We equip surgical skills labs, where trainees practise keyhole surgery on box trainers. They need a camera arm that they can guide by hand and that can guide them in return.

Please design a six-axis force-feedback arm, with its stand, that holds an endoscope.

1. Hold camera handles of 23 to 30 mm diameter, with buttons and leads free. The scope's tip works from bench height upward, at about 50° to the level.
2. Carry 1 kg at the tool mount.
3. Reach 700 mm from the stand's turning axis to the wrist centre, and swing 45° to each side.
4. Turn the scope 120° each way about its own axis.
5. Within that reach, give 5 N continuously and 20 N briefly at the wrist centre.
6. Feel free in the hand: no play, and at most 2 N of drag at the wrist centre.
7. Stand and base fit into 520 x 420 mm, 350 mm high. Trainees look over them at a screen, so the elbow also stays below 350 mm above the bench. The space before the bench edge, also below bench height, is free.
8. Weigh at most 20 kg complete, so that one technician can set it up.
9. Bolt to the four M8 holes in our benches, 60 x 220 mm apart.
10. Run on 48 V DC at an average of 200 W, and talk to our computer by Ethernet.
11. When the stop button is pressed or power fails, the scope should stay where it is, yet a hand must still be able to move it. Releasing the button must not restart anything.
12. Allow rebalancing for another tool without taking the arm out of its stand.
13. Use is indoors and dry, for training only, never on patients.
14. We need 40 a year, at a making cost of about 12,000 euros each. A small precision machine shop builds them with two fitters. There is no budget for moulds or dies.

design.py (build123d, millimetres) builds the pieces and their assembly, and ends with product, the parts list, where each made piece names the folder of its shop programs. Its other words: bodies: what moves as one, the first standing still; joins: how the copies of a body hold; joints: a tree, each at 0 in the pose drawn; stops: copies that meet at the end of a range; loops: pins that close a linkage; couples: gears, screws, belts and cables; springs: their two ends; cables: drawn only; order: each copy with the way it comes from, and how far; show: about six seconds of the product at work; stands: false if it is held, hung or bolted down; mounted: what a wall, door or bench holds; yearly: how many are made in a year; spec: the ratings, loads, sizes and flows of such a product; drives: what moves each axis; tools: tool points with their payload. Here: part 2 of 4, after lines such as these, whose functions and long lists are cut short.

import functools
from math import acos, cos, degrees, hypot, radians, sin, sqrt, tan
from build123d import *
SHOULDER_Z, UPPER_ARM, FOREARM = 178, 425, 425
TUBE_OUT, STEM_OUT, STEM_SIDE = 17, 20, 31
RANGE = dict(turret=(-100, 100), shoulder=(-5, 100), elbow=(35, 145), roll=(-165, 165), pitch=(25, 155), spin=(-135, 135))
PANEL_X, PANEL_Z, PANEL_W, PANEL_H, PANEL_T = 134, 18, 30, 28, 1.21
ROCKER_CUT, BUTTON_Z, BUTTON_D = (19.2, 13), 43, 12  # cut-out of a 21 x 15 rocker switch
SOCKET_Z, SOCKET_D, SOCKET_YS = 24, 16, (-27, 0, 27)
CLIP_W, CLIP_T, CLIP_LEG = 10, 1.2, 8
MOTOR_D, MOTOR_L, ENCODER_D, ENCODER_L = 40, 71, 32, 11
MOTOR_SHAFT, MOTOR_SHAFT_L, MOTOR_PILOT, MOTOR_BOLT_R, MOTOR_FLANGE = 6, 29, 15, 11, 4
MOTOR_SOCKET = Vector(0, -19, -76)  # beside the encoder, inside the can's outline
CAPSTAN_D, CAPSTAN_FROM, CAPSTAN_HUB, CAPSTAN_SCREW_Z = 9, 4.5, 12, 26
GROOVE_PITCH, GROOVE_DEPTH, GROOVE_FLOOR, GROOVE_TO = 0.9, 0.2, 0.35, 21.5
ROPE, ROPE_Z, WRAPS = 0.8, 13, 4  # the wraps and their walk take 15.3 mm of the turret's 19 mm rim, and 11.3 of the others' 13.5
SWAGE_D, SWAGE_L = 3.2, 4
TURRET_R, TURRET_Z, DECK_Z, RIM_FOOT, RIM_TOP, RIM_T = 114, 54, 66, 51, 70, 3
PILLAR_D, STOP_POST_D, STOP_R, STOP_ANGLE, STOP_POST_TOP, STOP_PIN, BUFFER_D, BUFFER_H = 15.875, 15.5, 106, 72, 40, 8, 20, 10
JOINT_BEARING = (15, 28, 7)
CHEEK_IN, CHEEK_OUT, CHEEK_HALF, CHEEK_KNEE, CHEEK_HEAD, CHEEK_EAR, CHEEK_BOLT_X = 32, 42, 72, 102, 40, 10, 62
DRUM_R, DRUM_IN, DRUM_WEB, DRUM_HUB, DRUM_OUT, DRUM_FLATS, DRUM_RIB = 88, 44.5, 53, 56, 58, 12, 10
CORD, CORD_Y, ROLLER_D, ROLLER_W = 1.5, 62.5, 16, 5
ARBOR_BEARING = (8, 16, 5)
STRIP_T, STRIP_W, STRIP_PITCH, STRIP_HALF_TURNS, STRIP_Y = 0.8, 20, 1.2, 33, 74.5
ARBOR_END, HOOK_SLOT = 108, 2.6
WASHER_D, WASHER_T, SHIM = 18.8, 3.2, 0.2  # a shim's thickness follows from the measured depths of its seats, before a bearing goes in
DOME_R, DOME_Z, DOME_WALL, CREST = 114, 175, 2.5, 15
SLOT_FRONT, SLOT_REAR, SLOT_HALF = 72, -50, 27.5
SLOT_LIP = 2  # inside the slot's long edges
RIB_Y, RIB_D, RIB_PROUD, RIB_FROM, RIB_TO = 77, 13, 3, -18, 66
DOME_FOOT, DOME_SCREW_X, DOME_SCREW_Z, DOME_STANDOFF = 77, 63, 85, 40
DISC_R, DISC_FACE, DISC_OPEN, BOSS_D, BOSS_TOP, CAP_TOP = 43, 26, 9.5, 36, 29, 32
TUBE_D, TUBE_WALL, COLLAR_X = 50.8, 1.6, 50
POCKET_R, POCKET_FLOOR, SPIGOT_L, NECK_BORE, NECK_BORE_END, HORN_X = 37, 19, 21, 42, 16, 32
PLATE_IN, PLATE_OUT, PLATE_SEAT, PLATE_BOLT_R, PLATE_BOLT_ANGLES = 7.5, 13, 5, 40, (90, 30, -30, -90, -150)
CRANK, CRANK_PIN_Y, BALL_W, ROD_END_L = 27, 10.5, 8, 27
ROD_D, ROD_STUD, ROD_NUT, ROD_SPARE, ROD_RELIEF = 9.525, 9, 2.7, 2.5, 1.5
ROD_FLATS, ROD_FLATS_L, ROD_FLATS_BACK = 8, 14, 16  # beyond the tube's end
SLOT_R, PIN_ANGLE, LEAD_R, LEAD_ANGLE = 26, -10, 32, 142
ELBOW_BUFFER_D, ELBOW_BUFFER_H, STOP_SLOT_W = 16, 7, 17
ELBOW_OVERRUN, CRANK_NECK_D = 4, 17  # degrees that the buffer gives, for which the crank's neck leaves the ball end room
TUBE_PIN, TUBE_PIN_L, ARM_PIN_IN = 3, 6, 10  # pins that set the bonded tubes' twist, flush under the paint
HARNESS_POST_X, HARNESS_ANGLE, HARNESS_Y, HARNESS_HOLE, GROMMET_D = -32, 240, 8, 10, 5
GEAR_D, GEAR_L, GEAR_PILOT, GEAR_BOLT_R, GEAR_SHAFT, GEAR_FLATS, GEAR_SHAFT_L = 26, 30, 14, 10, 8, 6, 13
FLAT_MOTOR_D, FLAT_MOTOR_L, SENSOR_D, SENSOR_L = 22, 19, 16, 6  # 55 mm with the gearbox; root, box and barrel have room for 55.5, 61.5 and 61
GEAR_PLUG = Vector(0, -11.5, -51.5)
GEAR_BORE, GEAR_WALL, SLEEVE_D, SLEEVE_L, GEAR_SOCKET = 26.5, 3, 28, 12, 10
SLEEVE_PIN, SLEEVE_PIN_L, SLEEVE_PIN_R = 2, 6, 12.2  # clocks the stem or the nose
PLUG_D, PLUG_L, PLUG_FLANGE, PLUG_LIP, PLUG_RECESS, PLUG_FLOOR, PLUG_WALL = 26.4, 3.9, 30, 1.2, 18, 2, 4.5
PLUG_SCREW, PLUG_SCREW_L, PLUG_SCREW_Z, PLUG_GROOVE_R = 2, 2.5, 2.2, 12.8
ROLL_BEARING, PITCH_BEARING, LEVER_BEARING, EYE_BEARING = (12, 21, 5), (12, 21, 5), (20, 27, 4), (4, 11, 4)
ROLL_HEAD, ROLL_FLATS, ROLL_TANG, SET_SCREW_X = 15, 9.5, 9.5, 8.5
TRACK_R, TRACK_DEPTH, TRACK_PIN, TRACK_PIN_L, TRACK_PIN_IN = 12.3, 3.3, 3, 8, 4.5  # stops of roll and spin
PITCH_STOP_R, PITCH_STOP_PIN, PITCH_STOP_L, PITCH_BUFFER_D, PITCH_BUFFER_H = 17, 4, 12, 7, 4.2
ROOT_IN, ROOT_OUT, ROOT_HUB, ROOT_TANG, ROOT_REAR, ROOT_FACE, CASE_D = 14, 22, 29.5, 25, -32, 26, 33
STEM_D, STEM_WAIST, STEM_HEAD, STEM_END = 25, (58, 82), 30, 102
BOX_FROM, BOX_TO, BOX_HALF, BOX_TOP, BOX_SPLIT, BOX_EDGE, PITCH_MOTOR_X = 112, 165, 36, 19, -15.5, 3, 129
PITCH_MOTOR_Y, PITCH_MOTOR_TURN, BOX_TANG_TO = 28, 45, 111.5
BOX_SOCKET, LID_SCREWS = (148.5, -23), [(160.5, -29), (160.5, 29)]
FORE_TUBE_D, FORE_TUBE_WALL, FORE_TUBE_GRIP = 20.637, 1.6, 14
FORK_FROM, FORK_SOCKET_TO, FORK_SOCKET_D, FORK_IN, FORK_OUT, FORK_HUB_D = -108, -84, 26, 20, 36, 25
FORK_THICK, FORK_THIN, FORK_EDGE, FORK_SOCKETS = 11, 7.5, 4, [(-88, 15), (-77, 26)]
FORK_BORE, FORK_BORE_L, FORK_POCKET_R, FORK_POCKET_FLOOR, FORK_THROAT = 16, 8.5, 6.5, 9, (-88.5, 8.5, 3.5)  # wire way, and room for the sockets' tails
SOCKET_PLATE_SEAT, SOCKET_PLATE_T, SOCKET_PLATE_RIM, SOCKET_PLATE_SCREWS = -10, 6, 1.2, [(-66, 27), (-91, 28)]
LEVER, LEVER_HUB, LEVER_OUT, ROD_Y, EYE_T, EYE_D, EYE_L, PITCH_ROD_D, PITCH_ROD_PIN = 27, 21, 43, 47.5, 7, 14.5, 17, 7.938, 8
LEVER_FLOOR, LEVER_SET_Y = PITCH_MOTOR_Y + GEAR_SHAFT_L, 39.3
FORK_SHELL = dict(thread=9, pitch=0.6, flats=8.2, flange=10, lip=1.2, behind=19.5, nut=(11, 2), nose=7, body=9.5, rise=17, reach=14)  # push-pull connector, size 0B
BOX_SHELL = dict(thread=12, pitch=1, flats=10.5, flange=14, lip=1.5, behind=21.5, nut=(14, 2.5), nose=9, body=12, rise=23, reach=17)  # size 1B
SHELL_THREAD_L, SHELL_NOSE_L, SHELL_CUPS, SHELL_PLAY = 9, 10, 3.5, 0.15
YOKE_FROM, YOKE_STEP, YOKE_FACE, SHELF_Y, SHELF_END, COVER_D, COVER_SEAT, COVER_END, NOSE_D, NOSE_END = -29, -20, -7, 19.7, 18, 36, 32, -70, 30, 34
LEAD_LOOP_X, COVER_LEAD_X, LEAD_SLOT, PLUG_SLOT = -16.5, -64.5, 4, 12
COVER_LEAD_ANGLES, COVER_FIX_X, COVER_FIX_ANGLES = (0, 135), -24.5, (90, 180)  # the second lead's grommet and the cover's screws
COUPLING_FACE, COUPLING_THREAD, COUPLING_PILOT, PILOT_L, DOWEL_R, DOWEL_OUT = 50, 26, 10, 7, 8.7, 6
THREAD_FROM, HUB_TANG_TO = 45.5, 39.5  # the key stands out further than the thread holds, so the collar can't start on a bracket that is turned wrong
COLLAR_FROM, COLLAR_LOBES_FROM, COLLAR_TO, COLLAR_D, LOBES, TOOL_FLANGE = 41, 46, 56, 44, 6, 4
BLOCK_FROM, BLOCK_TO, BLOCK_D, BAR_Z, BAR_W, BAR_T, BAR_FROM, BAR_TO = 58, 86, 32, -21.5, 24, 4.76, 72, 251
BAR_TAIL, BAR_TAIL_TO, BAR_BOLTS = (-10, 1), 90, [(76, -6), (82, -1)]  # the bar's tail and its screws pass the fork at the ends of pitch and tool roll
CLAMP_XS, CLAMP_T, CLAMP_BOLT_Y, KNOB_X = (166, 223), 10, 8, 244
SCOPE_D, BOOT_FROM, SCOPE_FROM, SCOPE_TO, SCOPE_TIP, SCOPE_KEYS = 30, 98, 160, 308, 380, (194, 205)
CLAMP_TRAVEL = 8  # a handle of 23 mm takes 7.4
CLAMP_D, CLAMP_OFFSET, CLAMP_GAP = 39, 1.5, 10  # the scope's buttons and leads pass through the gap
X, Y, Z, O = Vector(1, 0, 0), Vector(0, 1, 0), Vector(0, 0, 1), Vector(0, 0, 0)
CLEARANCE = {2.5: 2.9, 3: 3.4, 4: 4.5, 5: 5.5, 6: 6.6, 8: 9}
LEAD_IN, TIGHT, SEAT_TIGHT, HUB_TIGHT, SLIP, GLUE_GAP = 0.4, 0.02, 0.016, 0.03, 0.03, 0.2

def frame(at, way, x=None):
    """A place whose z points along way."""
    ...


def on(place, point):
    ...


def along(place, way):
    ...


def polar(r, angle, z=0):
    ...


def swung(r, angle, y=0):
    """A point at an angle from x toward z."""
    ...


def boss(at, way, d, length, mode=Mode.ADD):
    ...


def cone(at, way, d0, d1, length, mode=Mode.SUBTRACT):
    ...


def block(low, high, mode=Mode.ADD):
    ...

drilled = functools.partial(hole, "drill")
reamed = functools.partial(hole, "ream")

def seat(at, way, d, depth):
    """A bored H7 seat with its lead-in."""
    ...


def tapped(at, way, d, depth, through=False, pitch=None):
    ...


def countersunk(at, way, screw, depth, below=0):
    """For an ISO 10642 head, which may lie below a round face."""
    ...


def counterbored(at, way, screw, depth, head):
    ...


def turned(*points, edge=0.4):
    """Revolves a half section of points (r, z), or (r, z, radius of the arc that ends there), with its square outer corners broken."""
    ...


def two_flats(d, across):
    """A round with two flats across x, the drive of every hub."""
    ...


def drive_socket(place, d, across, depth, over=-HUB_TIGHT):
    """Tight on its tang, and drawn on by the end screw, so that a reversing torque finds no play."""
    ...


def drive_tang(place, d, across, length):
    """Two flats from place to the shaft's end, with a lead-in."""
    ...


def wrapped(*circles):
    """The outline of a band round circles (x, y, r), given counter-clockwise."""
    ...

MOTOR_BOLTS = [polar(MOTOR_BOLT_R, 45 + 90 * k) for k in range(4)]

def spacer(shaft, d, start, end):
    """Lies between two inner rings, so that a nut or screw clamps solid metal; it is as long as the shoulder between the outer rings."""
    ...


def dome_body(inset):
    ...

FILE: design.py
def make_dome_left():
    sunk = (DOME_R + RIB_PROUD - RIB_D / 2) / DOME_R
    rib_r, reach = sqrt(DOME_R**2 - RIB_Y**2) * sunk, DOME_Z + DOME_R
    with BuildPart() as part:
        add(dome_body(0))
        with BuildPart():  # the raised rib, which fades toward its ends
            for k, share in enumerate((0.45, 0.85, 1, 1, 1, 0.85, 0.45)):
                a = RIB_FROM + (RIB_TO - RIB_FROM) * k / 6
                stretch = 1 / cos(radians(min(a, 0)))
                with BuildSketch(Plane(swung(rib_r * stretch, a, RIB_Y * sunk) + Z * DOME_Z, x_dir=Y, z_dir=swung(1, max(a, 0) + 90))):
                    Circle(RIB_D / 2 * share * (0.9 if share < 0.5 else 1))
            loft()
        with BuildPart(mode=Mode.SUBTRACT):
            add(dome_body(DOME_WALL))
            for end in (-1, 1):
                boss((end * DOME_SCREW_X, CHEEK_OUT + DOME_STANDOFF, DOME_SCREW_Z), Y, 13, 30, Mode.SUBTRACT)
        block((-reach, 0.1, DOME_FOOT), (reach, reach, reach), Mode.INTERSECT)
        block((SLOT_REAR, 0, DECK_Z), (SLOT_FRONT, SLOT_HALF, reach), Mode.SUBTRACT)
        extrude(part.faces().filter_by(Plane.XZ).filter_by_position(Axis.Y, SLOT_HALF - 0.01, SLOT_HALF + 0.01), SLOT_LIP, dir=Y)  # a square lip, where the valley's wall runs out into the slot
        with BuildSketch(Plane.XZ):  # room for the hubs on the shoulder axis
            with Locations((0, SHOULDER_Z - 30)):
                SlotOverall(102, 42, rotation=90)
        extrude(amount=-CHEEK_IN, mode=Mode.SUBTRACT)
        for end in (-1, 1):
            counterbored((end * DOME_SCREW_X, DOME_R, DOME_SCREW_Z), -Y, 4, DOME_R - CHEEK_OUT - DOME_STANDOFF, DOME_R - CHEEK_OUT - DOME_STANDOFF - 3)
    return part.part


def make_dome_right():
    with BuildPart() as part:
        add(mirror(make_dome_left(), Plane.XZ, mode=Mode.PRIVATE))
    return part.part


# ---- Upper arm
PLATE_BOLTS = [polar(PLATE_BOLT_R, a - 90) for a in PLATE_BOLT_ANGLES]
TUBE_BORE = TUBE_D - 2 * TUBE_WALL


def make_joint_housing():
    with BuildPart() as part:
        boss((0, -DISC_OPEN, 0), Y, 2 * DISC_R, DISC_OPEN + DISC_FACE)
        chamfer(part.edges().group_by(Axis.Y)[-1], 1.5)
        with BuildPart():  # the neck, clear of the plate and the forearm's disc
            boss((0, 0, TUBE_OUT), -X, TUBE_D, COLLAR_X)
            boss((0, -DISC_OPEN, 0), -Y, 2 * DISC_R + 2, TUBE_D, Mode.SUBTRACT)
            block((-HORN_X, -TUBE_D, -DISC_R), (0, -DISC_OPEN, 2 * DISC_R), Mode.SUBTRACT)
        boss((-COLLAR_X, 0, TUBE_OUT), -X, TUBE_BORE - 0.3, SPIGOT_L)
        chamfer(part.edges().group_by(Axis.X)[0], 0.8)
        cone((0, DISC_FACE, 0), Y, BOSS_D, BOSS_D - 2 * (BOSS_TOP - DISC_FACE), BOSS_TOP - DISC_FACE, Mode.ADD)
        seat((0, -DISC_OPEN, 0), Y, 2 * POCKET_R, DISC_OPEN + POCKET_FLOOR)
        seat((0, POCKET_FLOOR, 0), Y, JOINT_BEARING[1] - SEAT_TIGHT, JOINT_BEARING[2])
        drilled((0, DISC_FACE, 0), Y, 24, BOSS_TOP - DISC_FACE)
        boss((-NECK_BORE_END, 0, TUBE_OUT), -X, NECK_BORE, COLLAR_X + SPIGOT_L, Mode.SUBTRACT)
        for a in PLATE_BOLT_ANGLES:
            tapped(swung(PLATE_BOLT_R, a, -DISC_OPEN), Y, 3, 8)
        drilled(swung(DISC_R, HARNESS_ANGLE, HARNESS_Y), -swung(1, HARNESS_ANGLE), HARNESS_HOLE, DISC_R - POCKET_R + 1)
        countersunk((HARNESS_POST_X, DISC_FACE, 0), -Y, 3, DISC_FACE - POCKET_FLOOR)
        reamed((-COLLAR_X - ARM_PIN_IN, 0, TUBE_OUT + TUBE_BORE / 2), -Z, TUBE_PIN - TIGHT, (TUBE_BORE - NECK_BORE) / 2 + 0.2)
    return part.part


def make_harness_post():
    with BuildPart() as part:
        turned((0, 0), (3.8, 0), (3.8, 2), (2.8, 2), (2.8, 5), (3.8, 5), (3.8, 6), (0, 6), edge=0)
        tapped(O, Z, 3, 6, through=True)
    return part.part


def plate_inside():
    """What the elbow plate and the trunnion share: rim, pilot and bearing seat, from the outer face inward."""
    bore, floor = (JOINT_BEARING[1] - SEAT_TIGHT) / 2, PLATE_SEAT + JOINT_BEARING[2]
    return [(DISC_R, PLATE_OUT), (DISC_R, DISC_OPEN), (POCKET_R - 0.01, DISC_OPEN), (POCKET_R - 0.01, PLATE_IN), (17, PLATE_IN), (17, PLATE_SEAT), (bore, PLATE_SEAT), (bore, floor), (12, floor)]


def make_trunnion():
    r, end = JOINT_BEARING[0] / 2, DRUM_HUB - 0.5
    with BuildPart() as part:
        turned((0, end), (r, end), (r, CHEEK_OUT - JOINT_BEARING[2]), (9.5, CHEEK_OUT - JOINT_BEARING[2]), (9.5, 29), (17, 21), (17, PLATE_OUT), *plate_inside(), (12, 17), (0, 17))
        drive_tang(Pos(0, 0, CHEEK_OUT - 0.5), JOINT_BEARING[0], DRUM_FLATS, DRUM_HUB - CHEEK_OUT)
        tapped(Z * end, -Z, 4, 11)
        for p in PLATE_BOLTS:
            countersunk(p + Z * PLATE_OUT, -Z, 3, PLATE_OUT - DISC_OPEN)
    return part.part


def make_elbow_plate():
    least, most = RANGE["elbow"]
    with BuildPart() as part:
        turned((12, PLATE_OUT), *plate_inside())
        with BuildSketch():  # one slot stops the elbow, the other passes the roll motor's lead
            for r, angle, width, spare in ((SLOT_R, PIN_ANGLE, STOP_SLOT_W, -1), (LEAD_R, LEAD_ANGLE, 6, ELBOW_OVERRUN)):
                with BuildLine(mode=Mode.PRIVATE) as arc:
                    CenterArc((0, 0), r, angle - most - 90 - spare, most - least + 2 * spare)
                SlotArc(arc.edge(), width)
        extrude(amount=PLATE_OUT, mode=Mode.SUBTRACT)
        for p in PLATE_BOLTS:
            countersunk(p + Z * PLATE_OUT, -Z, 3, PLATE_OUT - DISC_OPEN)
    return part.part


def make_crank():
    with BuildPart() as part:
        boss((0, SHIM - PLATE_SEAT, 0), Y, CRANK_NECK_D, PLATE_SEAT + CRANK_PIN_Y - SHIM)
        boss((0, CRANK_PIN_Y, 0), Y, 19, POCKET_FLOOR - CRANK_PIN_Y)
        extrude(Plane.XZ.offset(-CRANK_PIN_Y) * wrapped((0, 0, 13), (-CRANK, 0, 7)), 5, both=True)
        boss((-CRANK, BALL_W / 2, 0), Y, 7.6, 2)
        reamed((0, SHIM - PLATE_SEAT, 0), Y, JOINT_BEARING[0] + 0.01, PLATE_SEAT + POCKET_FLOOR - SHIM)
        tapped((-CRANK, BALL_W / 2, 0), Y, 5, CRANK_PIN_Y + 5 - BALL_W / 2, through=True)
        reamed((0, CRANK_PIN_Y, 13), -Z, 5 - TIGHT, 26)
    return part.part


def crank_shaft(start, end, tang_at, tip, screwed_ends):
    r = JOINT_BEARING[0] / 2
    with BuildPart() as part:
        turned((0, start), (r, start), (r, end), (0, end))
        drive_tang(frame(Z * tang_at, Z * (tip - tang_at), X), JOINT_BEARING[0], DRUM_FLATS, abs(tip - tang_at))
        for z in screwed_ends:
            tapped(Z * z, Z if z == start else -Z, 4, 11)
        reamed((r, 0, CRANK_PIN_Y), -X, 5, 2 * r)
    return part.part


def make_drive_shaft():
    tip = DRUM_HUB - 0.5
    return crank_shaft(0.5 - PLATE_SEAT - JOINT_BEARING[2], tip, CHEEK_OUT - 0.5, tip, [tip])


def make_elbow_shaft():
    ends = -ROOT_TANG, DISC_FACE - 0.3
    return crank_shaft(*ends, 0.5 - PLATE_SEAT - JOINT_BEARING[2], -ROOT_TANG, ends)


def make_shaft_spacer():
    return spacer(JOINT_BEARING[0], 18.8, DISC_FACE, CHEEK_OUT - JOINT_BEARING[2])


def make_elbow_cap():
    with BuildPart() as part:
        turned((0, DISC_FACE), (9.4, DISC_FACE), (9.4, BOSS_TOP + 0.4), (15.5, BOSS_TOP + 0.4), (15.5, CAP_TOP - 1.5), (14, CAP_TOP), (0, CAP_TOP))
        countersunk(Z * CAP_TOP, -Z, 4, CAP_TOP - DISC_FACE)
    return part.part


ROD_LENGTH = UPPER_ARM - 2 * ROD_END_L  # between the ball ends' faces
ROD_THREAD = ROD_NUT + ROD_SPARE


def make_elbow_rod():
    """M5 at each end. A spanner on its flats draws its shoulder tight on the ball end in the closed housing; a lock nut preloads the other stud, which sets the length."""
    r, tip, flats_to = ROD_D / 2, ROD_LENGTH + ROD_STUD, ROD_LENGTH - ROD_FLATS_BACK
    with BuildPart() as part:
        turned((0, -ROD_STUD), (1.9, -ROD_STUD), (2.5, 0.6 - ROD_STUD), (2.5, -ROD_RELIEF - 0.6), (1.9, -ROD_RELIEF), (1.9, 0), (r - 0.3, 0), (r, 0.3),
               (r, ROD_LENGTH - ROD_THREAD - 8), (2.5, ROD_LENGTH - ROD_THREAD - 2), (2.5, tip - 0.6), (1.9, tip), (0, tip), edge=0)
        for x in (-ROD_FLATS / 2 - r, ROD_FLATS / 2):
            block((x, -r, flats_to - ROD_FLATS_L), (x + r, r, flats_to), Mode.SUBTRACT)
    return part.part


def tube(d, wall, length, side=None, pin_in=None):
    with BuildPart() as part:
        with BuildSketch():
            Circle(d / 2)
            Circle(d / 2 - wall, mode=Mode.SUBTRACT)
        extrude(amount=length)
        for z in (pin_in, length - pin_in) if side else ():
            reamed(side * d / 2 + Z * z, -side, TUBE_PIN, wall + 0.3)
    return part.part


ARM_TUBE_L = UPPER_ARM - 2 * COLLAR_X
FORE_TUBE_L = FOREARM + FORK_FROM - BOX_TO + 2 * FORE_TUBE_GRIP
FORE_PIN_IN = FORE_TUBE_GRIP / 2


def make_arm_tube():
    return tube(TUBE_D, TUBE_WALL, ARM_TUBE_L, X, ARM_PIN_IN)


def make_forearm_tube():
    return tube(FORE_TUBE_D, FORE_TUBE_WALL, FORE_TUBE_L, -X, FORE_PIN_IN)


# ---- Forearm and wrist
GEAR_BOLTS = [polar(GEAR_BOLT_R, 120 * k) for k in range(3)]
SLEEVE_WAYS = (X, Y, -X)
SLEEVE_SCREW_Z, SLEEVE_SUNK = GEAR_WALL + SLEEVE_L / 2, 0.3


def gear_motor_seat(place, depth):
    """Bore, pilot and screw holes for a gear motor, whose face lies at place."""
    way = along(place, Z)
    drilled(on(place, -Z * depth), way, GEAR_BORE, depth, through=False)
    reamed(place.position, way, GEAR_PILOT, GEAR_WALL)
    for p in GEAR_BOLTS:
        countersunk(on(place, p + Z * GEAR_WALL), -way, 2.5, GEAR_WALL)


def sleeve_socket(place):
    """Takes the spigot of the stem or the nose, before a gear motor: it slides in over a pin, and three screws hold it."""
    seat(on(place, Z * (GEAR_WALL + SLEEVE_L)), along(place, -Z), SLEEVE_D, SLEEVE_L)
    reamed(on(place, (0, -SLEEVE_PIN_R, GEAR_WALL)), along(place, -Z), SLEEVE_PIN - TIGHT, GEAR_WALL)
    for way in SLEEVE_WAYS:
        countersunk(on(place, way * CASE_D / 2 + Z * SLEEVE_SCREW_Z), along(place, -way), 2.5, 3, below=SLEEVE_SUNK)


def plug_seat(place, outside):
    """The tapped hole of the set screw that holds the plug behind a gear motor."""
    tapped(on(place, (outside, 0, PLUG_SCREW_Z)), along(place, -X), PLUG_SCREW, outside - PLUG_GROOVE_R, through=True)


ROLL_PLUG, PITCH_PLUG = frame((ROOT_REAR, -STEM_SIDE, STEM_OUT), X, -Y), frame((PITCH_MOTOR_X, -BOX_HALF, 0), Y, -Z)
ROLL_MOTOR = frame((ROOT_FACE, -STEM_SIDE, STEM_OUT), X, Z)
PITCH_MOTOR = frame((PITCH_MOTOR_X, PITCH_MOTOR_Y, 0), Y, -Z) * Rot(0, 0, -PITCH_MOTOR_TURN)  # its socket faces past the box's
TOOL_MOTOR, COVER = frame((YOKE_FACE, 0, 0), X, Z), frame(O, X, Y)


def make_forearm_root():
    nose, length = PLATE_SEAT + JOINT_BEARING[2], ROOT_FACE + GEAR_WALL + SLEEVE_L - ROOT_REAR
    with BuildPart() as part:
        boss((0, -ROOT_IN, 0), -Y, 2 * DISC_R, ROOT_OUT - ROOT_IN)
        for x in (-DISC_R, ROOT_REAR + length):
            block((x, -STEM_SIDE, STEM_OUT - CASE_D / 2), (x + DISC_R + ROOT_REAR, 0, DISC_R), Mode.SUBTRACT)
        boss((ROOT_REAR, -STEM_SIDE, STEM_OUT), X, CASE_D, length)
        block((ROOT_REAR, -STEM_SIDE, STEM_OUT - CASE_D / 2), (ROOT_REAR + length, -ROOT_IN, STEM_OUT + CASE_D / 2))
        with BuildSketch(Plane.XZ.offset(ROOT_IN)) as hub:
            Circle(12)
            with Locations((0, STEM_OUT - CASE_D / 2)):
                Rectangle(40, 12, align=(Align.CENTER, Align.MIN))
            fillet([v for v in hub.vertices() if abs(v.X) < 13 and 0 < v.Y < 5], 5)
        extrude(amount=ROOT_HUB - ROOT_IN)
        boss((0, -nose, 0), -Y, 19, ROOT_IN - nose)
        boss((0, -ROOT_HUB, 0), -Y, 10, CASE_D, Mode.SUBTRACT)
        drive_socket(frame((0, -nose, 0), -Y, Z), JOINT_BEARING[0], DRUM_FLATS, ROOT_TANG + 0.3 - nose)
        countersunk((0, -ROOT_HUB, 0), Y, 4, ROOT_HUB - ROOT_TANG - 0.3)
        gear_motor_seat(ROLL_MOTOR, ROOT_FACE - ROOT_REAR)
        sleeve_socket(ROLL_MOTOR)
        plug_seat(ROLL_PLUG, CASE_D / 2)
        reamed(swung(SLOT_R, PIN_ANGLE, -ROOT_IN), -Y, STOP_PIN - TIGHT, ROOT_OUT - ROOT_IN)
        with BuildSketch(Plane(swung(LEAD_R, LEAD_ANGLE, -ROOT_IN), x_dir=Z, z_dir=-Y)):  # the lead's flat plug goes through it into the motor's socket
            SlotOverall(PLUG_SLOT, LEAD_SLOT)
        extrude(amount=7, mode=Mode.SUBTRACT)
        drilled(swung(LEAD_R, LEAD_ANGLE, -ROOT_IN), -Y, GROMMET_D, 7)
    return part.part


def make_motor_plug():
    """Slides into the gear motor's bore up to its flange; a set screw in its groove holds it."""
    r, groove = PLUG_D / 2, (PLUG_SCREW_Z - PLUG_SCREW / 2, PLUG_SCREW_Z + PLUG_SCREW / 2)
    with BuildPart() as part:
        turned((0, -PLUG_LIP), (PLUG_FLANGE / 2, -PLUG_LIP), (PLUG_FLANGE / 2, 0), (r, 0), (r, groove[0]), (PLUG_GROOVE_R, groove[0]), (PLUG_GROOVE_R, groove[1]), (r, groove[1]), (r, PLUG_L - 0.3),
               (r - 0.3, PLUG_L), (0, PLUG_L), edge=0.3)
        boss(Z * PLUG_FLOOR, Z, PLUG_RECESS, PLUG_L - PLUG_FLOOR, Mode.SUBTRACT)
    return part.part


def sleeve(outside, end, travel):
    """The bearing sleeve before a gear motor; z counts from the motor's face. The stop pin of what it turns runs in the track in its end."""
    spigot, start, bore, width = (SLEEVE_D - SLIP) / 2, GEAR_WALL + 0.2, (ROLL_BEARING[1] - SEAT_TIGHT) / 2, ROLL_BEARING[2]
    floor = end - TRACK_DEPTH
    with BuildPart() as part:
        turned((bore, start), (spigot, start), (spigot, GEAR_WALL + SLEEVE_L), *outside, (TRACK_R - 1, end), (TRACK_R - 1, floor), (bore, floor), (bore, floor - width),
               (9, floor - width), (9, ROLL_HEAD + width), (bore, ROLL_HEAD + width), edge=0.3)
        with BuildSketch(Plane.XY.offset(floor)):
            with BuildLine(mode=Mode.PRIVATE) as arc:
                CenterArc((0, 0), TRACK_R, travel[0], travel[1] - travel[0])
            SlotArc(arc.edge(), TRACK_PIN + 0.4)
        extrude(amount=TRACK_DEPTH, mode=Mode.SUBTRACT)
        block((-SLEEVE_PIN / 2 - SLIP, -SLEEVE_D, 0), (SLEEVE_PIN / 2 + SLIP, 0, SLEEVE_PIN_L + 0.5), Mode.SUBTRACT)
        for way in SLEEVE_WAYS:
            tapped(way * SLEEVE_D / 2 + Z * SLEEVE_SCREW_Z, -way, 2.5, 4, through=True)
    return part.part


SLEEVE_ENDS = STEM_END - ROOT_FACE, NOSE_END - YOKE_FACE
SLEEVE_FLOORS = [end - TRACK_DEPTH for end in SLEEVE_ENDS]


def make_stem():
    foot, end, waist = GEAR_WALL + SLEEVE_L, SLEEVE_ENDS[0], [x - ROOT_FACE for x in STEM_WAIST]
    return sleeve([(CASE_D / 2, foot), (CASE_D / 2, foot + 1.5), (STEM_D / 2, waist[0], 34), (STEM_D / 2, waist[1]), (STEM_HEAD / 2, end - 4, 53), (STEM_HEAD / 2, end)], end, RANGE["roll"])


def make_nose():
    return sleeve([(NOSE_D / 2, GEAR_WALL + SLEEVE_L), (NOSE_D / 2, SLEEVE_ENDS[1])], SLEEVE_ENDS[1], RANGE["spin"])


def make_stem_spacer():
    return spacer(ROLL_BEARING[0], 15.5, ROLL_HEAD + ROLL_BEARING[2], SLEEVE_FLOORS[0] - ROLL_BEARING[2])


def make_nose_spacer():
    return spacer(ROLL_BEARING[0], 15.5, ROLL_HEAD + ROLL_BEARING[2], SLEEVE_FLOORS[1] - ROLL_BEARING[2])


def roll_shaft(floor, hub_floor):
    r, start, tip = ROLL_BEARING[0] / 2, GEAR_WALL + 0.5, hub_floor - 0.3
    with BuildPart() as part:
        turned((0, start), (6.9, start), (6.9, ROLL_HEAD), (r, ROLL_HEAD), (r, tip), (0, tip))
        drive_tang(Pos(0, 0, floor - 0.5), ROLL_BEARING[0], ROLL_FLATS, tip - floor + 0.5)
        tapped(Z * tip, -Z, 4, 11)
        drive_socket(Pos(0, 0, start), GEAR_SHAFT, GEAR_FLATS, GEAR_SOCKET, over=0.03)
        tapped((6.9, 0, SET_SCREW_X), -X, 3, 4, through=True)  # its set screw takes up the play of the flats
    return part.part


def make_roll_shaft():
    return roll_shaft(SLEEVE_FLOORS[0], BOX_TANG_TO - ROOT_FACE)


def make_tool_shaft():
    return roll_shaft(SLEEVE_FLOORS[1], HUB_TANG_TO - YOKE_FACE)


def box_outline(inset, corner):
    with BuildSketch() as sketch:
        with Locations(((BOX_FROM + BOX_TO) / 2, 0)):
            RectangleRounded(BOX_TO - BOX_FROM - 2 * inset, 2 * (BOX_HALF - inset), corner)
    return sketch.sketch

def make_wrist_box():
    socket_floor, nose, ledge = BOX_TO - FORE_TUBE_GRIP, STEM_END - TRACK_DEPTH, BOX_HALF - LEVER_BEARING[2]
    with BuildPart() as part:
        extrude(Pos(0, 0, BOX_SPLIT) * box_outline(0, BOX_EDGE + 1), BOX_TOP - BOX_SPLIT)
        fillet(part.edges().group_by(Axis.Z)[-1], BOX_EDGE)
        with BuildSketch(Plane.XY.offset(BOX_SPLIT)) as room:
            add(Pos(0, PLUG_WALL - GEAR_WALL) * box_outline(GEAR_WALL, 3.3))
            with Locations((BOX_TO, 0)):
                Rectangle(2 * FORE_TUBE_GRIP + 3, 26, mode=Mode.SUBTRACT)
                Rectangle(2 * (BOX_TO - LID_SCREWS[0][0] + 3.5), 2 * BOX_HALF, mode=Mode.SUBTRACT)
            with Locations((BOX_FROM, PITCH_MOTOR_Y)):
                Rectangle(BOX_TO, BOX_HALF, align=Align.MIN, mode=Mode.SUBTRACT)
            fillet([v for v in room.vertices() if v.X > socket_floor or v.Y > 20], 3.3)
        extrude(amount=BOX_TOP - BOX_SPLIT - GEAR_WALL, mode=Mode.SUBTRACT)
        boss((STEM_END + 0.5, 0, 0), X, STEM_HEAD, BOX_FROM - STEM_END - 0.5)
        boss((nose, 0, 0), X, 14.5, TRACK_DEPTH + 0.5)
        drive_socket(frame((nose, 0, 0), X, Z), ROLL_BEARING[0], ROLL_FLATS, BOX_TANG_TO - nose)
        countersunk((BOX_FROM + GEAR_WALL, 0, 0), -X, 4, BOX_FROM + GEAR_WALL - BOX_TANG_TO)
        reamed((STEM_END + 0.5, 0, TRACK_R), X, TRACK_PIN - TIGHT, TRACK_PIN_IN + 0.7, through=False)
        seat((BOX_TO, 0, 0), -X, FORE_TUBE_D + GLUE_GAP, FORE_TUBE_GRIP)
        drilled((socket_floor, 0, 0), -X, 17, 2)
        reamed((socket_floor + FORE_PIN_IN, 0, BOX_SPLIT), Z, TUBE_PIN - TIGHT, -BOX_SPLIT - FORE_TUBE_D / 2 + 0.2)
        seat((PITCH_MOTOR_X, BOX_HALF, 0), -Y, LEVER_BEARING[1] - SEAT_TIGHT, LEVER_BEARING[2])
        drilled((PITCH_MOTOR_X, ledge, 0), -Y, LEVER_BEARING[1] - 1, ledge - PITCH_MOTOR_Y - GEAR_WALL, through=False)
        gear_motor_seat(PITCH_MOTOR, BOX_HALF + PITCH_MOTOR_Y)
        for p in GEAR_BOLTS:  # room for the countersink in the bearing's shoulder
            boss(on(PITCH_MOTOR, p + Z * GEAR_WALL), Y, 6.6, ledge - PITCH_MOTOR_Y - GEAR_WALL, Mode.SUBTRACT)
        plug_seat(PITCH_PLUG, -BOX_SPLIT)
        for x, y in LID_SCREWS:
            tapped((x, y, BOX_SPLIT), Z, 3, 7)
    return part.part


def socket_hole(at, depth, thread, flats, **_):
    """Its two flats keep a push-pull socket's key in line while the nut is tightened."""
    extrude(Pos(at) * two_flats(thread + SHELL_PLAY, flats + SHELL_PLAY), depth, mode=Mode.SUBTRACT)


def make_box_lid():
    with BuildPart() as part:
        extrude(Pos(0, 0, -BOX_TOP) * box_outline(0, BOX_EDGE + 1), BOX_TOP + BOX_SPLIT)
        chamfer(part.edges().group_by(Axis.Z)[0], 1)
        socket_hole((*BOX_SOCKET, -BOX_TOP), BOX_TOP + BOX_SPLIT, **BOX_SHELL)
        for x, y in LID_SCREWS:
            countersunk((x, y, -BOX_TOP), Z, 3, BOX_TOP + BOX_SPLIT)
    return part.part


def socket_plate_outline(grow):
    first, second, throat = *((*p, FORK_POCKET_R) for p in FORK_SOCKETS), FORK_THROAT
    front, rear = ((*p, 2.8) for p in SOCKET_PLATE_SCREWS)
    return wrapped(*((x, y, r + SOCKET_PLATE_RIM + grow) for x, y, r in (throat, front, second, rear, first)))


def make_socket_plate():
    """Takes the two sockets, which are nutted and wired on the bench."""
    face = SOCKET_PLATE_SEAT - SOCKET_PLATE_T
    with BuildPart() as part:
        extrude(Pos(0, 0, face) * socket_plate_outline(0), SOCKET_PLATE_T)
        for x, y in FORK_SOCKETS:
            socket_hole((x, y, face), SOCKET_PLATE_T, **FORK_SHELL)
        for x, y in SOCKET_PLATE_SCREWS:
            countersunk((x, y, face), Z, 2.5, SOCKET_PLATE_T)
    return part.part


def make_fork():
    inner, outer, width = FORK_IN + 1, FORK_OUT - 1, PITCH_BEARING[2]
    with BuildPart() as part:
        with BuildSketch() as arm:
            with BuildLine():
                Polyline((-85, -3), (-103, -3), (-103, 10), (-96, outer), (0, outer), (0, inner), (-48, inner))
                TangentArc((-48, inner), (-85, -3), tangent=(-1, 0))
            make_face()
            fillet(arm.vertices().sort_by_distance((-96, outer))[0], 7)
            fillet(arm.vertices().sort_by_distance((-103, 10))[0], 20)
        extrude(amount=FORK_THICK, both=True)
        with BuildSketch(Plane.XZ) as side:
            Polygon((FORK_FROM, -FORK_THICK), (-78, -FORK_THICK), (1, -FORK_THIN), (1, FORK_THIN), (-78, FORK_THICK), (FORK_FROM, FORK_THICK), align=None)
            fillet([v for v in side.vertices() if abs(v.X + 78) < 0.01], 200)
        extrude(amount=2 * FORK_OUT, both=True, mode=Mode.INTERSECT)
        fillet([e for e in part.edges() if abs((e @ 0.5).Z) > 1 and (e @ 0.5).Y > -2 and (e @ 0.5).X < -1 and abs((e % 0.5).Y) < 0.999 or abs((e @ 0.5).X + 103) < 0.01 and abs((e @ 0.5).Z) > 1], FORK_EDGE)
        boss((FORK_FROM, 0, 0), X, FORK_SOCKET_D, FORK_SOCKET_TO - FORK_FROM)
        boss((0, FORK_IN, 0), Y, FORK_HUB_D, FORK_OUT - FORK_IN)
        seat((FORK_FROM, 0, 0), X, FORE_TUBE_D + GLUE_GAP, FORE_TUBE_GRIP)
        drilled((FORK_FROM + FORE_TUBE_GRIP, 0, 0), X, FORK_BORE, FORK_BORE_L, through=False)
        seat((0, FORK_IN, 0), Y, PITCH_BEARING[1] - SEAT_TIGHT, width)
        seat((0, FORK_OUT, 0), -Y, PITCH_BEARING[1] - SEAT_TIGHT, width)
        drilled((0, FORK_OUT - width, 0), -Y, 18.5, FORK_OUT - FORK_IN - 2 * width)
        extrude(Pos(0, 0, SOCKET_PLATE_SEAT) * socket_plate_outline(0.1), -SOCKET_PLATE_T, mode=Mode.SUBTRACT)
        extrude(Pos(0, 0, SOCKET_PLATE_SEAT) * wrapped(FORK_THROAT, *((*p, FORK_POCKET_R) for p in FORK_SOCKETS[::-1])), FORK_POCKET_FLOOR - SOCKET_PLATE_SEAT, mode=Mode.SUBTRACT)
        for x, y in SOCKET_PLATE_SCREWS:
            tapped((x, y, SOCKET_PLATE_SEAT), Z, 2.5, 7)
        reamed((FORK_FROM + FORE_PIN_IN, 0, -FORK_SOCKET_D / 2), Z, TUBE_PIN - TIGHT, (FORK_SOCKET_D - FORE_TUBE_D) / 2 + 0.2)
        reamed((-PITCH_STOP_R, inner, 0), Y, PITCH_STOP_PIN - TIGHT, PITCH_STOP_L - PITCH_BUFFER_H + 0.7, through=False)
    return part.part


def make_yoke():
    end, pad, collar = YOKE_FACE + GEAR_WALL + SLEEVE_L, CASE_D / 2, 14.4
    edge = PITCH_STOP_R * sin(radians(RANGE["pitch"][0] - 0.5)) - PITCH_BUFFER_D / 2
    with BuildPart() as part:
        extrude(Plane.YZ.offset(YOKE_STEP) * wrapped((0, 0, CASE_D / 2), (SHELF_Y - 3, -9, 3), (SHELF_Y - 3, 9, 3)), end - YOKE_STEP)
        block((end, pad, -9), (SHELF_END, SHELF_Y, edge))
        with BuildSketch(Plane.XZ.offset(-pad)) as way:  # the fork's buffer runs here, and meets the shelf's edge at each end of the pitch range
            with Locations((0, edge)):
                Rectangle(2 * COVER_D, COVER_D, align=(Align.CENTER, Align.MIN))
            Circle(collar / 2, mode=Mode.SUBTRACT)
            fillet([v for v in way.vertices() if abs(v.X) < collar], 6.5)
        extrude(amount=pad - SHELF_Y, mode=Mode.SUBTRACT)
        boss((YOKE_FROM, 0, 0), X, COVER_SEAT - SLIP, YOKE_STEP - YOKE_FROM)
        boss((0, SHELF_Y, 0), Y, collar, FORK_IN - SHELF_Y)
        boss((0, FORK_IN, 0), Y, PITCH_BEARING[0], LEVER_FLOOR - FORK_IN)
        drive_tang(frame((0, FORK_OUT - 0.3, 0), Y, Z), PITCH_BEARING[0], ROLL_FLATS, LEVER_FLOOR - FORK_OUT + 0.3)
        tapped((0, LEVER_FLOOR, 0), -Y, 4, 9)
        gear_motor_seat(TOOL_MOTOR, YOKE_FACE - YOKE_FROM)
        for a in COVER_FIX_ANGLES:
            tapped(on(COVER, polar(COVER_SEAT / 2, a, COVER_FIX_X)), along(COVER, -polar(1, a)), 2.5, (COVER_SEAT - GEAR_BORE) / 2 + 0.1, through=True)
        sleeve_socket(TOOL_MOTOR)
    return part.part


def make_motor_cover():
    with BuildPart() as part:
        turned((0, COVER_END), (COVER_D / 2 - 1.5, COVER_END), (COVER_D / 2, COVER_END + 1.5), (COVER_D / 2, YOKE_STEP), (COVER_SEAT / 2, YOKE_STEP), (COVER_SEAT / 2, COVER_END + 2), (0, COVER_END + 2))
        for a in COVER_LEAD_ANGLES:  # both leads come in behind the motor, where they have room to bend
            drilled(polar(COVER_D / 2, a, COVER_LEAD_X), -polar(1, a), GROMMET_D, 4)
        for a in COVER_FIX_ANGLES:
            countersunk(polar(COVER_D / 2, a, COVER_FIX_X), -polar(1, a), 2.5, 2.5, below=SLEEVE_SUNK)
    return part.part


def lever_arm(pin_r, screw):
    extrude(Plane.XZ.offset(-LEVER_OUT) * wrapped((0, 0, LEVER_HUB / 2), (-LEVER, 0, pin_r)), LEVER_OUT - FORK_OUT - 0.5)
    boss((-LEVER, LEVER_OUT, 0), Y, 7, ROD_Y - LEVER_OUT - 1.5)
    drilled((0, LEVER_OUT, 0), -Y, CLEARANCE[screw], LEVER_OUT - LEVER_FLOOR)
    tapped((-LEVER, ROD_Y - 1.5, 0), -Y, 4, ROD_Y - FORK_OUT - 2, through=True)


def make_motor_lever():
    """Its hub runs in a bearing of the box, which takes the rod's pull off the gearbox."""
    start = BOX_HALF - LEVER_BEARING[2]
    with BuildPart() as part:
        lever_arm(6, 3)
        boss((0, start, 0), Y, LEVER_BEARING[0], LEVER_BEARING[2] + 0.5)
        chamfer(part.edges().group_by(Axis.Y)[0], LEAD_IN)
        drive_socket(frame((0, start, 0), Y, Z), GEAR_SHAFT, GEAR_FLATS, LEVER_FLOOR - start, over=0.03)
        tapped((0, LEVER_SET_Y, LEVER_HUB / 2), -Z, 4, (LEVER_HUB - GEAR_FLATS) / 2, through=True)  # its set screw takes up the play of the flats
    return part.part


def make_wrist_lever():
    with BuildPart() as part:
        lever_arm(8, 4)
        boss((0, FORK_OUT + SHIM, 0), Y, 15, 0.5 - SHIM)
        drive_socket(frame((0, FORK_OUT, 0), Y, Z), PITCH_BEARING[0], ROLL_FLATS, LEVER_FLOOR - FORK_OUT)
        for z in (-5, 5):
            drilled((-LEVER + 8, LEVER_OUT, z), -Y, 2.5, LEVER_OUT - FORK_OUT - 0.5)
    return part.part


def make_rod_eye():
    with BuildPart() as part:
        with BuildSketch(Plane.XZ) as outline:
            add(wrapped((0, 0, EYE_D / 2), (EYE_L - 1, -3.5, 1), (EYE_L - 1, 3.5, 1)))
        extrude(amount=EYE_T / 2, both=True)
        seat((0, EYE_T / 2, 0), -Y, EYE_BEARING[1] - TIGHT / 2, EYE_BEARING[2] + 1)
        drilled((0, -1.5, 0), -Y, 9.5, 2)
        drilled((EYE_L, 0, 0), -X, 4.1, PITCH_ROD_PIN + 1, through=False)
    return part.part


def make_pitch_rod():
    end = FOREARM - PITCH_MOTOR_X - 2 * EYE_L
    pin = [(0, -PITCH_ROD_PIN), (2, -PITCH_ROD_PIN), (2, 0), (PITCH_ROD_D / 2, 0)]
    with BuildPart() as part:
        turned(*pin, *((r, end - z) for r, z in reversed(pin)))
    return part.part


# ---- Tool
def make_coupling_hub():
    r, nose, floor = COUPLING_THREAD / 2, NOSE_END - TRACK_DEPTH, COUPLING_FACE - PILOT_L - 0.3
    with BuildPart() as part:
        turned((0, nose), (7.25, nose), (7.25, NOSE_END + 0.5), (NOSE_D / 2, NOSE_END + 0.5), (NOSE_D / 2, COLLAR_FROM - 0.5), (r - 0.8, COLLAR_FROM - 0.5), (r - 0.8, THREAD_FROM - 1.3), (r, THREAD_FROM - 0.5),
               (r, COUPLING_FACE - 0.6), (r - 0.6, COUPLING_FACE), (COUPLING_PILOT / 2, COUPLING_FACE), (COUPLING_PILOT / 2, floor), (0, floor))
        drive_socket(Pos(0, 0, nose), ROLL_BEARING[0], ROLL_FLATS, HUB_TANG_TO - nose)
        countersunk(Z * floor, -Z, 4, floor - HUB_TANG_TO)
        reamed((TRACK_R, 0, NOSE_END + 0.5), Z, TRACK_PIN - TIGHT, TRACK_PIN_IN + 0.7, through=False)
        drilled((DOWEL_R, 0, COUPLING_FACE), -Z, 3.1, DOWEL_OUT + 0.5, through=False)
    return part.part


def make_collar():
    with BuildPart() as part:
        with BuildSketch(Plane.XY.offset(COLLAR_LOBES_FROM)) as star:
            Circle(COLLAR_D / 2)
            with PolarLocations(COLLAR_D / 2 + 2.5, LOBES):
                Circle(7.5, mode=Mode.SUBTRACT)
            fillet(star.vertices(), 2)
        extrude(amount=COLLAR_TO - COLLAR_LOBES_FROM)
        boss(Z * COLLAR_FROM, Z, 32, COLLAR_LOBES_FROM - COLLAR_FROM)
        tapped(Z * COLLAR_FROM, Z, COUPLING_THREAD, COUPLING_FACE + TOOL_FLANGE - COLLAR_FROM - 2, pitch=1)
        seat(Z * COLLAR_FROM, Z, COUPLING_THREAD + 0.4, THREAD_FROM - COLLAR_FROM)
        drilled(Z * COLLAR_TO, -Z, 14.5, COLLAR_TO - COUPLING_FACE - TOOL_FLANGE)
    return part.part


def make_tool_plug():
    pilot, back, end = COUPLING_PILOT / 2 - 0.02, COUPLING_FACE + TOOL_FLANGE, BLOCK_FROM + ROLL_TANG - 0.3
    with BuildPart() as part:
        turned((0, COUPLING_FACE - PILOT_L), (pilot, COUPLING_FACE - PILOT_L), (pilot, COUPLING_FACE), (12, COUPLING_FACE), (12, back), (7, back), (7, BLOCK_FROM), (6, BLOCK_FROM), (6, end), (0, end))
        drive_tang(Pos(0, 0, BLOCK_FROM), ROLL_BEARING[0], ROLL_FLATS, end - BLOCK_FROM)
        tapped(Z * end, -Z, 4, 10)
        reamed((DOWEL_R, 0, back), -Z, 3 - TIGHT, TOOL_FLANGE)
    return part.part


def saddle_outline(d, offset=0):
    """A ring's outside with its foot for the bar, which lies toward -x."""
    return wrapped((-offset, 0, d / 2), (BAR_Z + 2, BAR_W / 2 - 2, 2), (BAR_Z + 2, 2 - BAR_W / 2, 2))


def make_tool_block():
    with BuildPart() as part:
        extrude(Pos(0, 0, BLOCK_FROM) * saddle_outline(BLOCK_D), BLOCK_TO - BLOCK_FROM)
        drive_socket(Pos(0, 0, BLOCK_FROM), ROLL_BEARING[0], ROLL_FLATS, ROLL_TANG)
        counterbored(Z * BLOCK_TO, -Z, 4, BLOCK_TO - BLOCK_FROM - ROLL_TANG, 14)
        for x, y in BAR_BOLTS:
            tapped((BAR_Z, -y, x), X, 4, 9)
    return part.part


def make_scope_bar():
    half = BAR_W / 2
    with BuildPart() as part:
        with BuildSketch() as outline:
            Polygon((BAR_FROM, BAR_TAIL[0]), (BAR_TAIL_TO, -half), (BAR_TO, -half), (BAR_TO, half), (BAR_TAIL_TO, half), (BAR_FROM, BAR_TAIL[1]), align=None)
            fillet(outline.vertices(), 3)
            with Locations(*((x, 0) for x in CLAMP_XS)):
                Circle(CLEARANCE[6] / 2, mode=Mode.SUBTRACT)
        extrude(amount=BAR_T)
        for x, y in BAR_BOLTS:
            drilled((x, y, 0), Z, CLEARANCE[4], BAR_T)
        for x in CLAMP_XS:
            for side in (-1, 1):
                countersunk((x, side * CLAMP_BOLT_Y, 0), Z, 2.5, BAR_T)
        tapped((KNOB_X, 0, 0), Z, 4, BAR_T, through=True)
    return part.part


def make_scope_clamp():
    """An open saddle: the thumb screw pushes the scope against its two horns. With the screw slack the scope slides out forward."""
    with BuildPart() as part:
        with BuildSketch() as saddle:
            add(saddle_outline(CLAMP_D, CLAMP_OFFSET))
            with Locations((-0.2, 0)):
                Circle(SCOPE_D / 2 + 0.2, mode=Mode.SUBTRACT)
            Rectangle(CLAMP_D, CLAMP_GAP, align=(Align.MIN, Align.CENTER), mode=Mode.SUBTRACT)
            fillet([v for v in saddle.vertices() if v.X > 0 and abs(abs(v.Y) - CLAMP_GAP / 2) < 0.01], 1)
        extrude(amount=CLAMP_T / 2, both=True)
        tapped((BAR_Z, 0, 0), X, 6, 7, through=True)
        for side in (-1, 1):
            tapped((BAR_Z, side * CLAMP_BOLT_Y, 0), X, 2.5, 7)
    return part.part


def make_clamp_screw():
    tip, head = SCOPE_D / 2, BAR_T - BAR_Z + CLAMP_TRAVEL
    with BuildPart() as part:
        turned((0, tip), (2.3, tip), (3, tip + 0.7), (3, head - 2.7), (2.3, head - 2), (2.3, head), (6, head), (6, head + 7), (3.75, head + 10), (3.75, head + 35), (0, head + 35))  # M6
    return part.part


# ---- Bought parts
@functools.cache
def bearing_inner(size):
    d, outside, width = size
    with BuildPart() as part:
        turned((d / 2, 0), (d / 2 + 0.16 * (outside - d), 0), (d / 2 + 0.16 * (outside - d), width), (d / 2, width), edge=0.3)
    return part.part


@functools.cache
def bearing_outer(size):
    d, outside, width = size
    shield, race = d / 2 + 0.16 * (outside - d) + 0.03, outside / 2 - 0.11 * (outside - d)
    with BuildPart() as part:
        turned((shield, 0.3), (race, 0.3), (race, 0), (outside / 2 - 0.3, 0), (outside / 2, 0.3), (outside / 2, width - 0.3), (outside / 2 - 0.3, width), (race, width), (race, width - 0.3), (shield, width - 0.3), edge=0)
    return part.part


def hex_socket(top, across, depth):
    with BuildSketch(Plane.XY.offset(top)) as key:
        RegularPolygon(across / 2, 6, major_radius=False)
    extrude(key.sketch, -depth, mode=Mode.SUBTRACT)


def shank(d, length, top=0):
    return [(d / 2, top), (d / 2, 0.12 * d - length), (0.38 * d, -length), (0, -length)]


@functools.cache
def cap_screw(d, length):  # ISO 4762
    head, key = {3: (5.5, 2.5), 4: (7, 3), 5: (8.5, 4)}[d]
    with BuildPart() as part:
        turned((0, d), (head / 2 - 0.1 * d, d), (head / 2, 0.9 * d), (head / 2, 0), *shank(d, length), edge=0)
        hex_socket(d, key, 0.55 * d)
    return part.part


@functools.cache
def button_screw(d, length):  # ISO 7380
    head, high, key = {3: (5.7, 1.65, 2), 4: (7.6, 2.2, 2.5), 5: (9.5, 2.75, 3), 6: (10.5, 3.3, 4), 8: (14, 4.4, 5)}[d]
    with BuildPart() as part:
        turned((0, high), (0.62 * key, high), (head / 2, 0.15 * high, 0.55 * head), (head / 2, 0), *shank(d, length), edge=0)
        hex_socket(high, key, 0.6 * high)
    return part.part


@functools.cache
def sunk_screw(d, length):  # ISO 10642
    with BuildPart() as part:
        turned((0, 0), (1.12 * d, 0), *shank(d, length, -0.62 * d), edge=0)
        hex_socket(0, {2.5: 1.5, 3: 2, 4: 2.5, 5: 3, 6: 4, 8: 5}[d], 0.44 * d)
    return part.part


@functools.cache
def set_screw(d, length):  # ISO 4026
    with BuildPart() as part:
        turned((0, 0), *shank(d, length), edge=0)
        hex_socket(0, d / 2, 0.39 * length)
    return part.part


@functools.cache
def dowel(d, length):  # ISO 2338
    with BuildPart() as part:
        turned((0, 0), (d / 2, 0), (d / 2, length), (0, length), edge=0.1 * d)
    return part.part


@functools.cache
def standoff(d, across, length, stud, depth):
    with BuildPart() as part:
        with BuildSketch():
            RegularPolygon(across / 2, 6, major_radius=False)
        extrude(amount=length)
        turned((0, 0), *shank(d, stud), edge=0)
        boss(Z * length, -Z, d, depth, Mode.SUBTRACT)
    return part.part


def make_insert():
    with BuildPart() as part:
        turned((2, 0), (2.5, 0), (2.5, -8), (2, -8), edge=0)
    return part.part


def make_e_clip():  # DIN 6799 6
    with BuildPart() as part:
        with BuildSketch():
            Circle(6.1)
            Circle(3, mode=Mode.SUBTRACT)
            with Locations((5, 0)):
                Rectangle(10, 5.3, mode=Mode.SUBTRACT)
        extrude(amount=0.7)
    return part.part


def make_lock_nut():  # KMK7
    with BuildPart() as part:
        turned((17.5, 0), (20.5, 0), (26, 2), (26, 9), (17.5, 9))
        with PolarLocations(26, 4):
            Box(4, 5, 20, mode=Mode.SUBTRACT)
    return part.part


def buffer(pin, d, length):
    with BuildPart() as part:
        turned((pin / 2 - 0.15, 0), (d / 2, 0), (d / 2, length), (pin / 2 - 0.15, length))
    return part.part


def make_rope_stop():
    with BuildPart() as part:
        turned((ROPE / 2, 0), (SWAGE_D / 2, 0), (SWAGE_D / 2, SWAGE_L), (ROPE / 2, SWAGE_L), edge=0.3)
    return part.part


def make_cord_roller():
    r, w = ROLLER_D / 2, ROLLER_W / 2
    half = [(2.5, w), (4.3, w), (4.3, w - 0.3), (r - 1, w - 0.3), (r - 1, w), (r + 1, w), (r + 1, 1.4), (r, 0.4)]
    with BuildPart() as part:
        turned(*half, *((x, -z) for x, z in reversed(half)), edge=0)
    return part.part


@functools.cache
def shim(d):  # DIN 988
    return tube(d + 6, 2.97, SHIM)


def grommet(outside, bore, length, collar):
    with BuildPart() as part:
        turned((bore / 2, -length), (outside / 2, -length), (outside / 2, 0), (collar / 2, 0), (collar / 2, 1), (bore / 2, 1), edge=0.3)
    return part.part


@functools.cache
def cable_clip(d):
    """A P-clip with its legs screwed shut; the leads run along y."""
    r, screw = d / 2 + CLIP_T, d / 2 + CLIP_LEG
    with BuildPart() as part:
        boss((0, -CLIP_W / 2, r), Y, 2 * r, CLIP_W)
        block((0, -CLIP_W / 2, 0), (screw + CLIP_W / 2, CLIP_W / 2, 2 * CLIP_T))
        fillet(part.edges().filter_by(Axis.Z).group_by(Axis.X)[-1], 4)
        boss((0, -CLIP_W / 2, r), Y, d, CLIP_W, Mode.SUBTRACT)
        boss(X * screw, Z, 4.4, 2 * CLIP_T, Mode.SUBTRACT)
    return part.part


def make_motor_stator():
    with BuildPart() as part:
        turned((0, -MOTOR_L - ENCODER_L), (ENCODER_D / 2, -MOTOR_L - ENCODER_L), (ENCODER_D / 2, -MOTOR_L), (MOTOR_D / 2, -MOTOR_L), (MOTOR_D / 2, 0), (MOTOR_PILOT / 2 - 0.01, 0), (MOTOR_PILOT / 2 - 0.01, 2), (0, 2))
        block((-6, MOTOR_SOCKET.Y, MOTOR_SOCKET.Z - 4), (6, 0, -MOTOR_L))
        boss(Z * 2, -Z, MOTOR_SHAFT + 0.06, MOTOR_L, Mode.SUBTRACT)
        for p in MOTOR_BOLTS:
            boss(p, -Z, 3, 6, Mode.SUBTRACT)
    return part.part


def make_motor_rotor():
    with BuildPart() as part:
        turned((0, 2.05 - MOTOR_L), (MOTOR_SHAFT / 2, 2.05 - MOTOR_L), (MOTOR_SHAFT / 2, MOTOR_SHAFT_L), (0, MOTOR_SHAFT_L))
        block((MOTOR_SHAFT / 2 - 0.5, -3, CAPSTAN_SCREW_Z - 4), (4, 3, MOTOR_SHAFT_L), Mode.SUBTRACT)
    return part.part


def make_gear_motor_case():
    back = -GEAR_L - FLAT_MOTOR_L
    with BuildPart() as part:
        turned((0, back - SENSOR_L), (SENSOR_D / 2, back - SENSOR_L), (SENSOR_D / 2, back), (FLAT_MOTOR_D / 2, back), (FLAT_MOTOR_D / 2, -GEAR_L), (GEAR_D / 2, -GEAR_L), (GEAR_D / 2, 0),
               (GEAR_PILOT / 2 - 0.01, 0), (GEAR_PILOT / 2 - 0.01, 2), (0, 2))
        block((-5, GEAR_PLUG.Y, GEAR_PLUG.Z - 2.5), (5, 0, back))  # socket of the windings and the encoder
        boss(Z * 2, -Z, GEAR_SHAFT + 0.06, 20, Mode.SUBTRACT)
        for p in GEAR_BOLTS:
            boss(p, -Z, 2.5, 5, Mode.SUBTRACT)
    return part.part


def make_gear_motor_output():
    with BuildPart() as part:
        turned((0, -17.95), (GEAR_SHAFT / 2, -17.95), (GEAR_SHAFT / 2, GEAR_SHAFT_L), (0, GEAR_SHAFT_L))
        drive_tang(Pos(0, 0, 2.5), GEAR_SHAFT, GEAR_FLATS, GEAR_SHAFT_L - 2.5)
        boss(Z * GEAR_SHAFT_L, -Z, 3, 8, Mode.SUBTRACT)
    return part.part


def rope(drum_r, reach):
    """Round the drum, across, and four times round the capstan, which lies along x."""
    big, small = drum_r + ROPE / 2, (CAPSTAN_D + ROPE) / 2
    angle = degrees(acos((big + small) / reach))
    with BuildPart() as part:
        with BuildSketch():
            Circle(drum_r + ROPE)
            Circle(drum_r, mode=Mode.SUBTRACT)
            Polygon((0, 0), *(tuple(polar(2 * big, k * (angle - 0.5)))[:2] for k in (-1, 0, 1)), align=None, mode=Mode.SUBTRACT)
            for side in (-1, 1):
                with Locations(Pos(polar(big, side * angle)) * Rot(0, 0, side * (angle - 90))):
                    Rectangle(reach * sin(radians(angle)), ROPE - 0.1, align=(Align.MIN, Align.CENTER))
        extrude(amount=ROPE / 2, both=True)
        with BuildSketch():
            with Locations((reach, 0)):
                Circle(CAPSTAN_D / 2 + ROPE)
                Circle(CAPSTAN_D / 2 + GROOVE_DEPTH, mode=Mode.SUBTRACT)
        extrude(amount=WRAPS * GROOVE_PITCH / 2, both=True)
    return part.part


def make_spiral_spring():
    first = ARBOR_BEARING[0] / 2 + 0.02
    with BuildPart() as part:
        with BuildSketch():
            with BuildLine():
                for edge in (first, first + STRIP_T):
                    for k in range(STRIP_HALF_TURNS):
                        CenterArc((STRIP_PITCH / 2 * (k % 2), 0), edge + STRIP_PITCH / 2 * k, 180 * k, 180)
                last = first + STRIP_PITCH / 2 * (STRIP_HALF_TURNS - 1)
                Line((first, 0), (first + STRIP_T, 0))
                Line((-last, 0), (-last - STRIP_T, 0))
            make_face()
            with Locations((first - 0.7, 0)):
                Rectangle(2.2, HOOK_SLOT - 0.04)
            with Locations((-last - 2.4, 0)):
                Rectangle(4.4, 4.16)
        extrude(amount=STRIP_W)
    return part.part


def make_rod_end_body():  # female rod end M5; the bore runs along y, the shank along -z
    with BuildPart() as part:
        boss(-Y * 3, Y, 16, 6)
        fillet(part.edges().filter_by(GeomType.CIRCLE), 0.9)
        boss(-Z * ROD_END_L, Z, 8.9, ROD_END_L - 6.8)
        with BuildSketch(Plane.XY.offset(-ROD_END_L)):
            RegularPolygon(4.5, 6, major_radius=False)
        extrude(amount=4)
        boss(-Z * ROD_END_L, Z, 5, 11, Mode.SUBTRACT)
        Sphere(5.58, mode=Mode.SUBTRACT)
    return part.part


def make_rod_end_ball():
    with BuildPart() as part:
        Sphere(5.55)
        Box(12, BALL_W, 12, mode=Mode.INTERSECT)
        boss(-Y * BALL_W, Y, 5, 2 * BALL_W, Mode.SUBTRACT)
    return part.part


def push_pull_socket(thread, flats, flange, lip, behind, nose, **_):
    shell, cups, floor = flats / 2 - 0.2, SHELL_CUPS - behind, lip - SHELL_NOSE_L
    with BuildPart() as part:
        turned((0, -behind), (nose / 2 - 1, -behind), (nose / 2 - 1, cups), (shell, cups), (shell, -SHELL_THREAD_L), (thread / 2, -SHELL_THREAD_L), (thread / 2, 0), (flange / 2, 0), (flange / 2, lip),
               (nose / 2, lip), (nose / 2, floor), (0, floor), edge=0.3)
        for x in (-flats / 2 - thread, flats / 2):
            block((x, -thread, -behind), (x + thread, thread, 0), Mode.SUBTRACT)
    return part.part


def push_pull_plug(lip, nose, body, rise, reach, **_):
    r, tip = body / 2, lip - SHELL_NOSE_L
    with BuildPart() as part:
        turned((0, tip), (nose / 2, tip), (nose / 2, lip), (r - 0.7, lip), (r - 0.7, 4), (r, 4), (r, 10), (r - 0.7, 10), (r - 0.7, 12), (r, 12), (r, rise + r + 0.5), (0, rise + r + 0.5))
        boss(Z * rise, X, body - 1.6, reach)
        boss((reach - 6, 0, rise), X, body - 0.3, 4.5)
    return part.part


def make_rear_socket():
    with BuildPart() as part:
        turned((0, -12), (SOCKET_D / 2, -12), (SOCKET_D / 2, 0), (9.5, 0), (9.5, 2), (SOCKET_D / 2, 2), (SOCKET_D / 2, 7), (6, 7), (6, -2), (0, -2))
    return part.part


def make_rear_plug():
    with BuildPart() as part:
        turned((0, -2), (6, -2), (6, 7), (9, 7), (9, 16), (7.5, 16), (7.5, 28), (4.5, 36), (0, 36))
    return part.part


@functools.cache
def hex_nut(d, across, height=2.5):
    with BuildPart() as part:
        with BuildSketch():
            RegularPolygon(across / 2, 6, major_radius=False)
            Circle(d / 2, mode=Mode.SUBTRACT)
        extrude(amount=height)
    return part.part


def make_enable_button():
    with BuildPart() as part:
        turned((0, -17), (BUTTON_D / 2, -17), (BUTTON_D / 2, 0), (7.5, 0), (7, 1.5), (4.6, 1.5), (4.6, 1), (4.2, 1), (4.2, 1.8), (0, 1.8), edge=0)
    return part.part


def make_switch_body():
    w, h = (size / 2 - 0.1 for size in ROCKER_CUT)
    with BuildPart() as part:
        block((-w, -h, -12.5), (w, h, 0))
        block((-10.5, -7.5, 0), (10.5, 7.5, 2))
        block((-7.5, -5, -3), (7.5, 5, 2), Mode.SUBTRACT)
        for x in (-7, 0, 7):
            block((x - 0.4, -2.4, -20), (x + 0.4, 2.4, -12.5))
        with BuildSketch(Plane.XZ):  # its two barbs
            for side in (-1, 1):
                Polygon(*[(side * w, -6), (side * (w + 0.6), -PANEL_T), (side * w, -PANEL_T)][::side], align=None)
        extrude(amount=2, both=True)
    return part.part
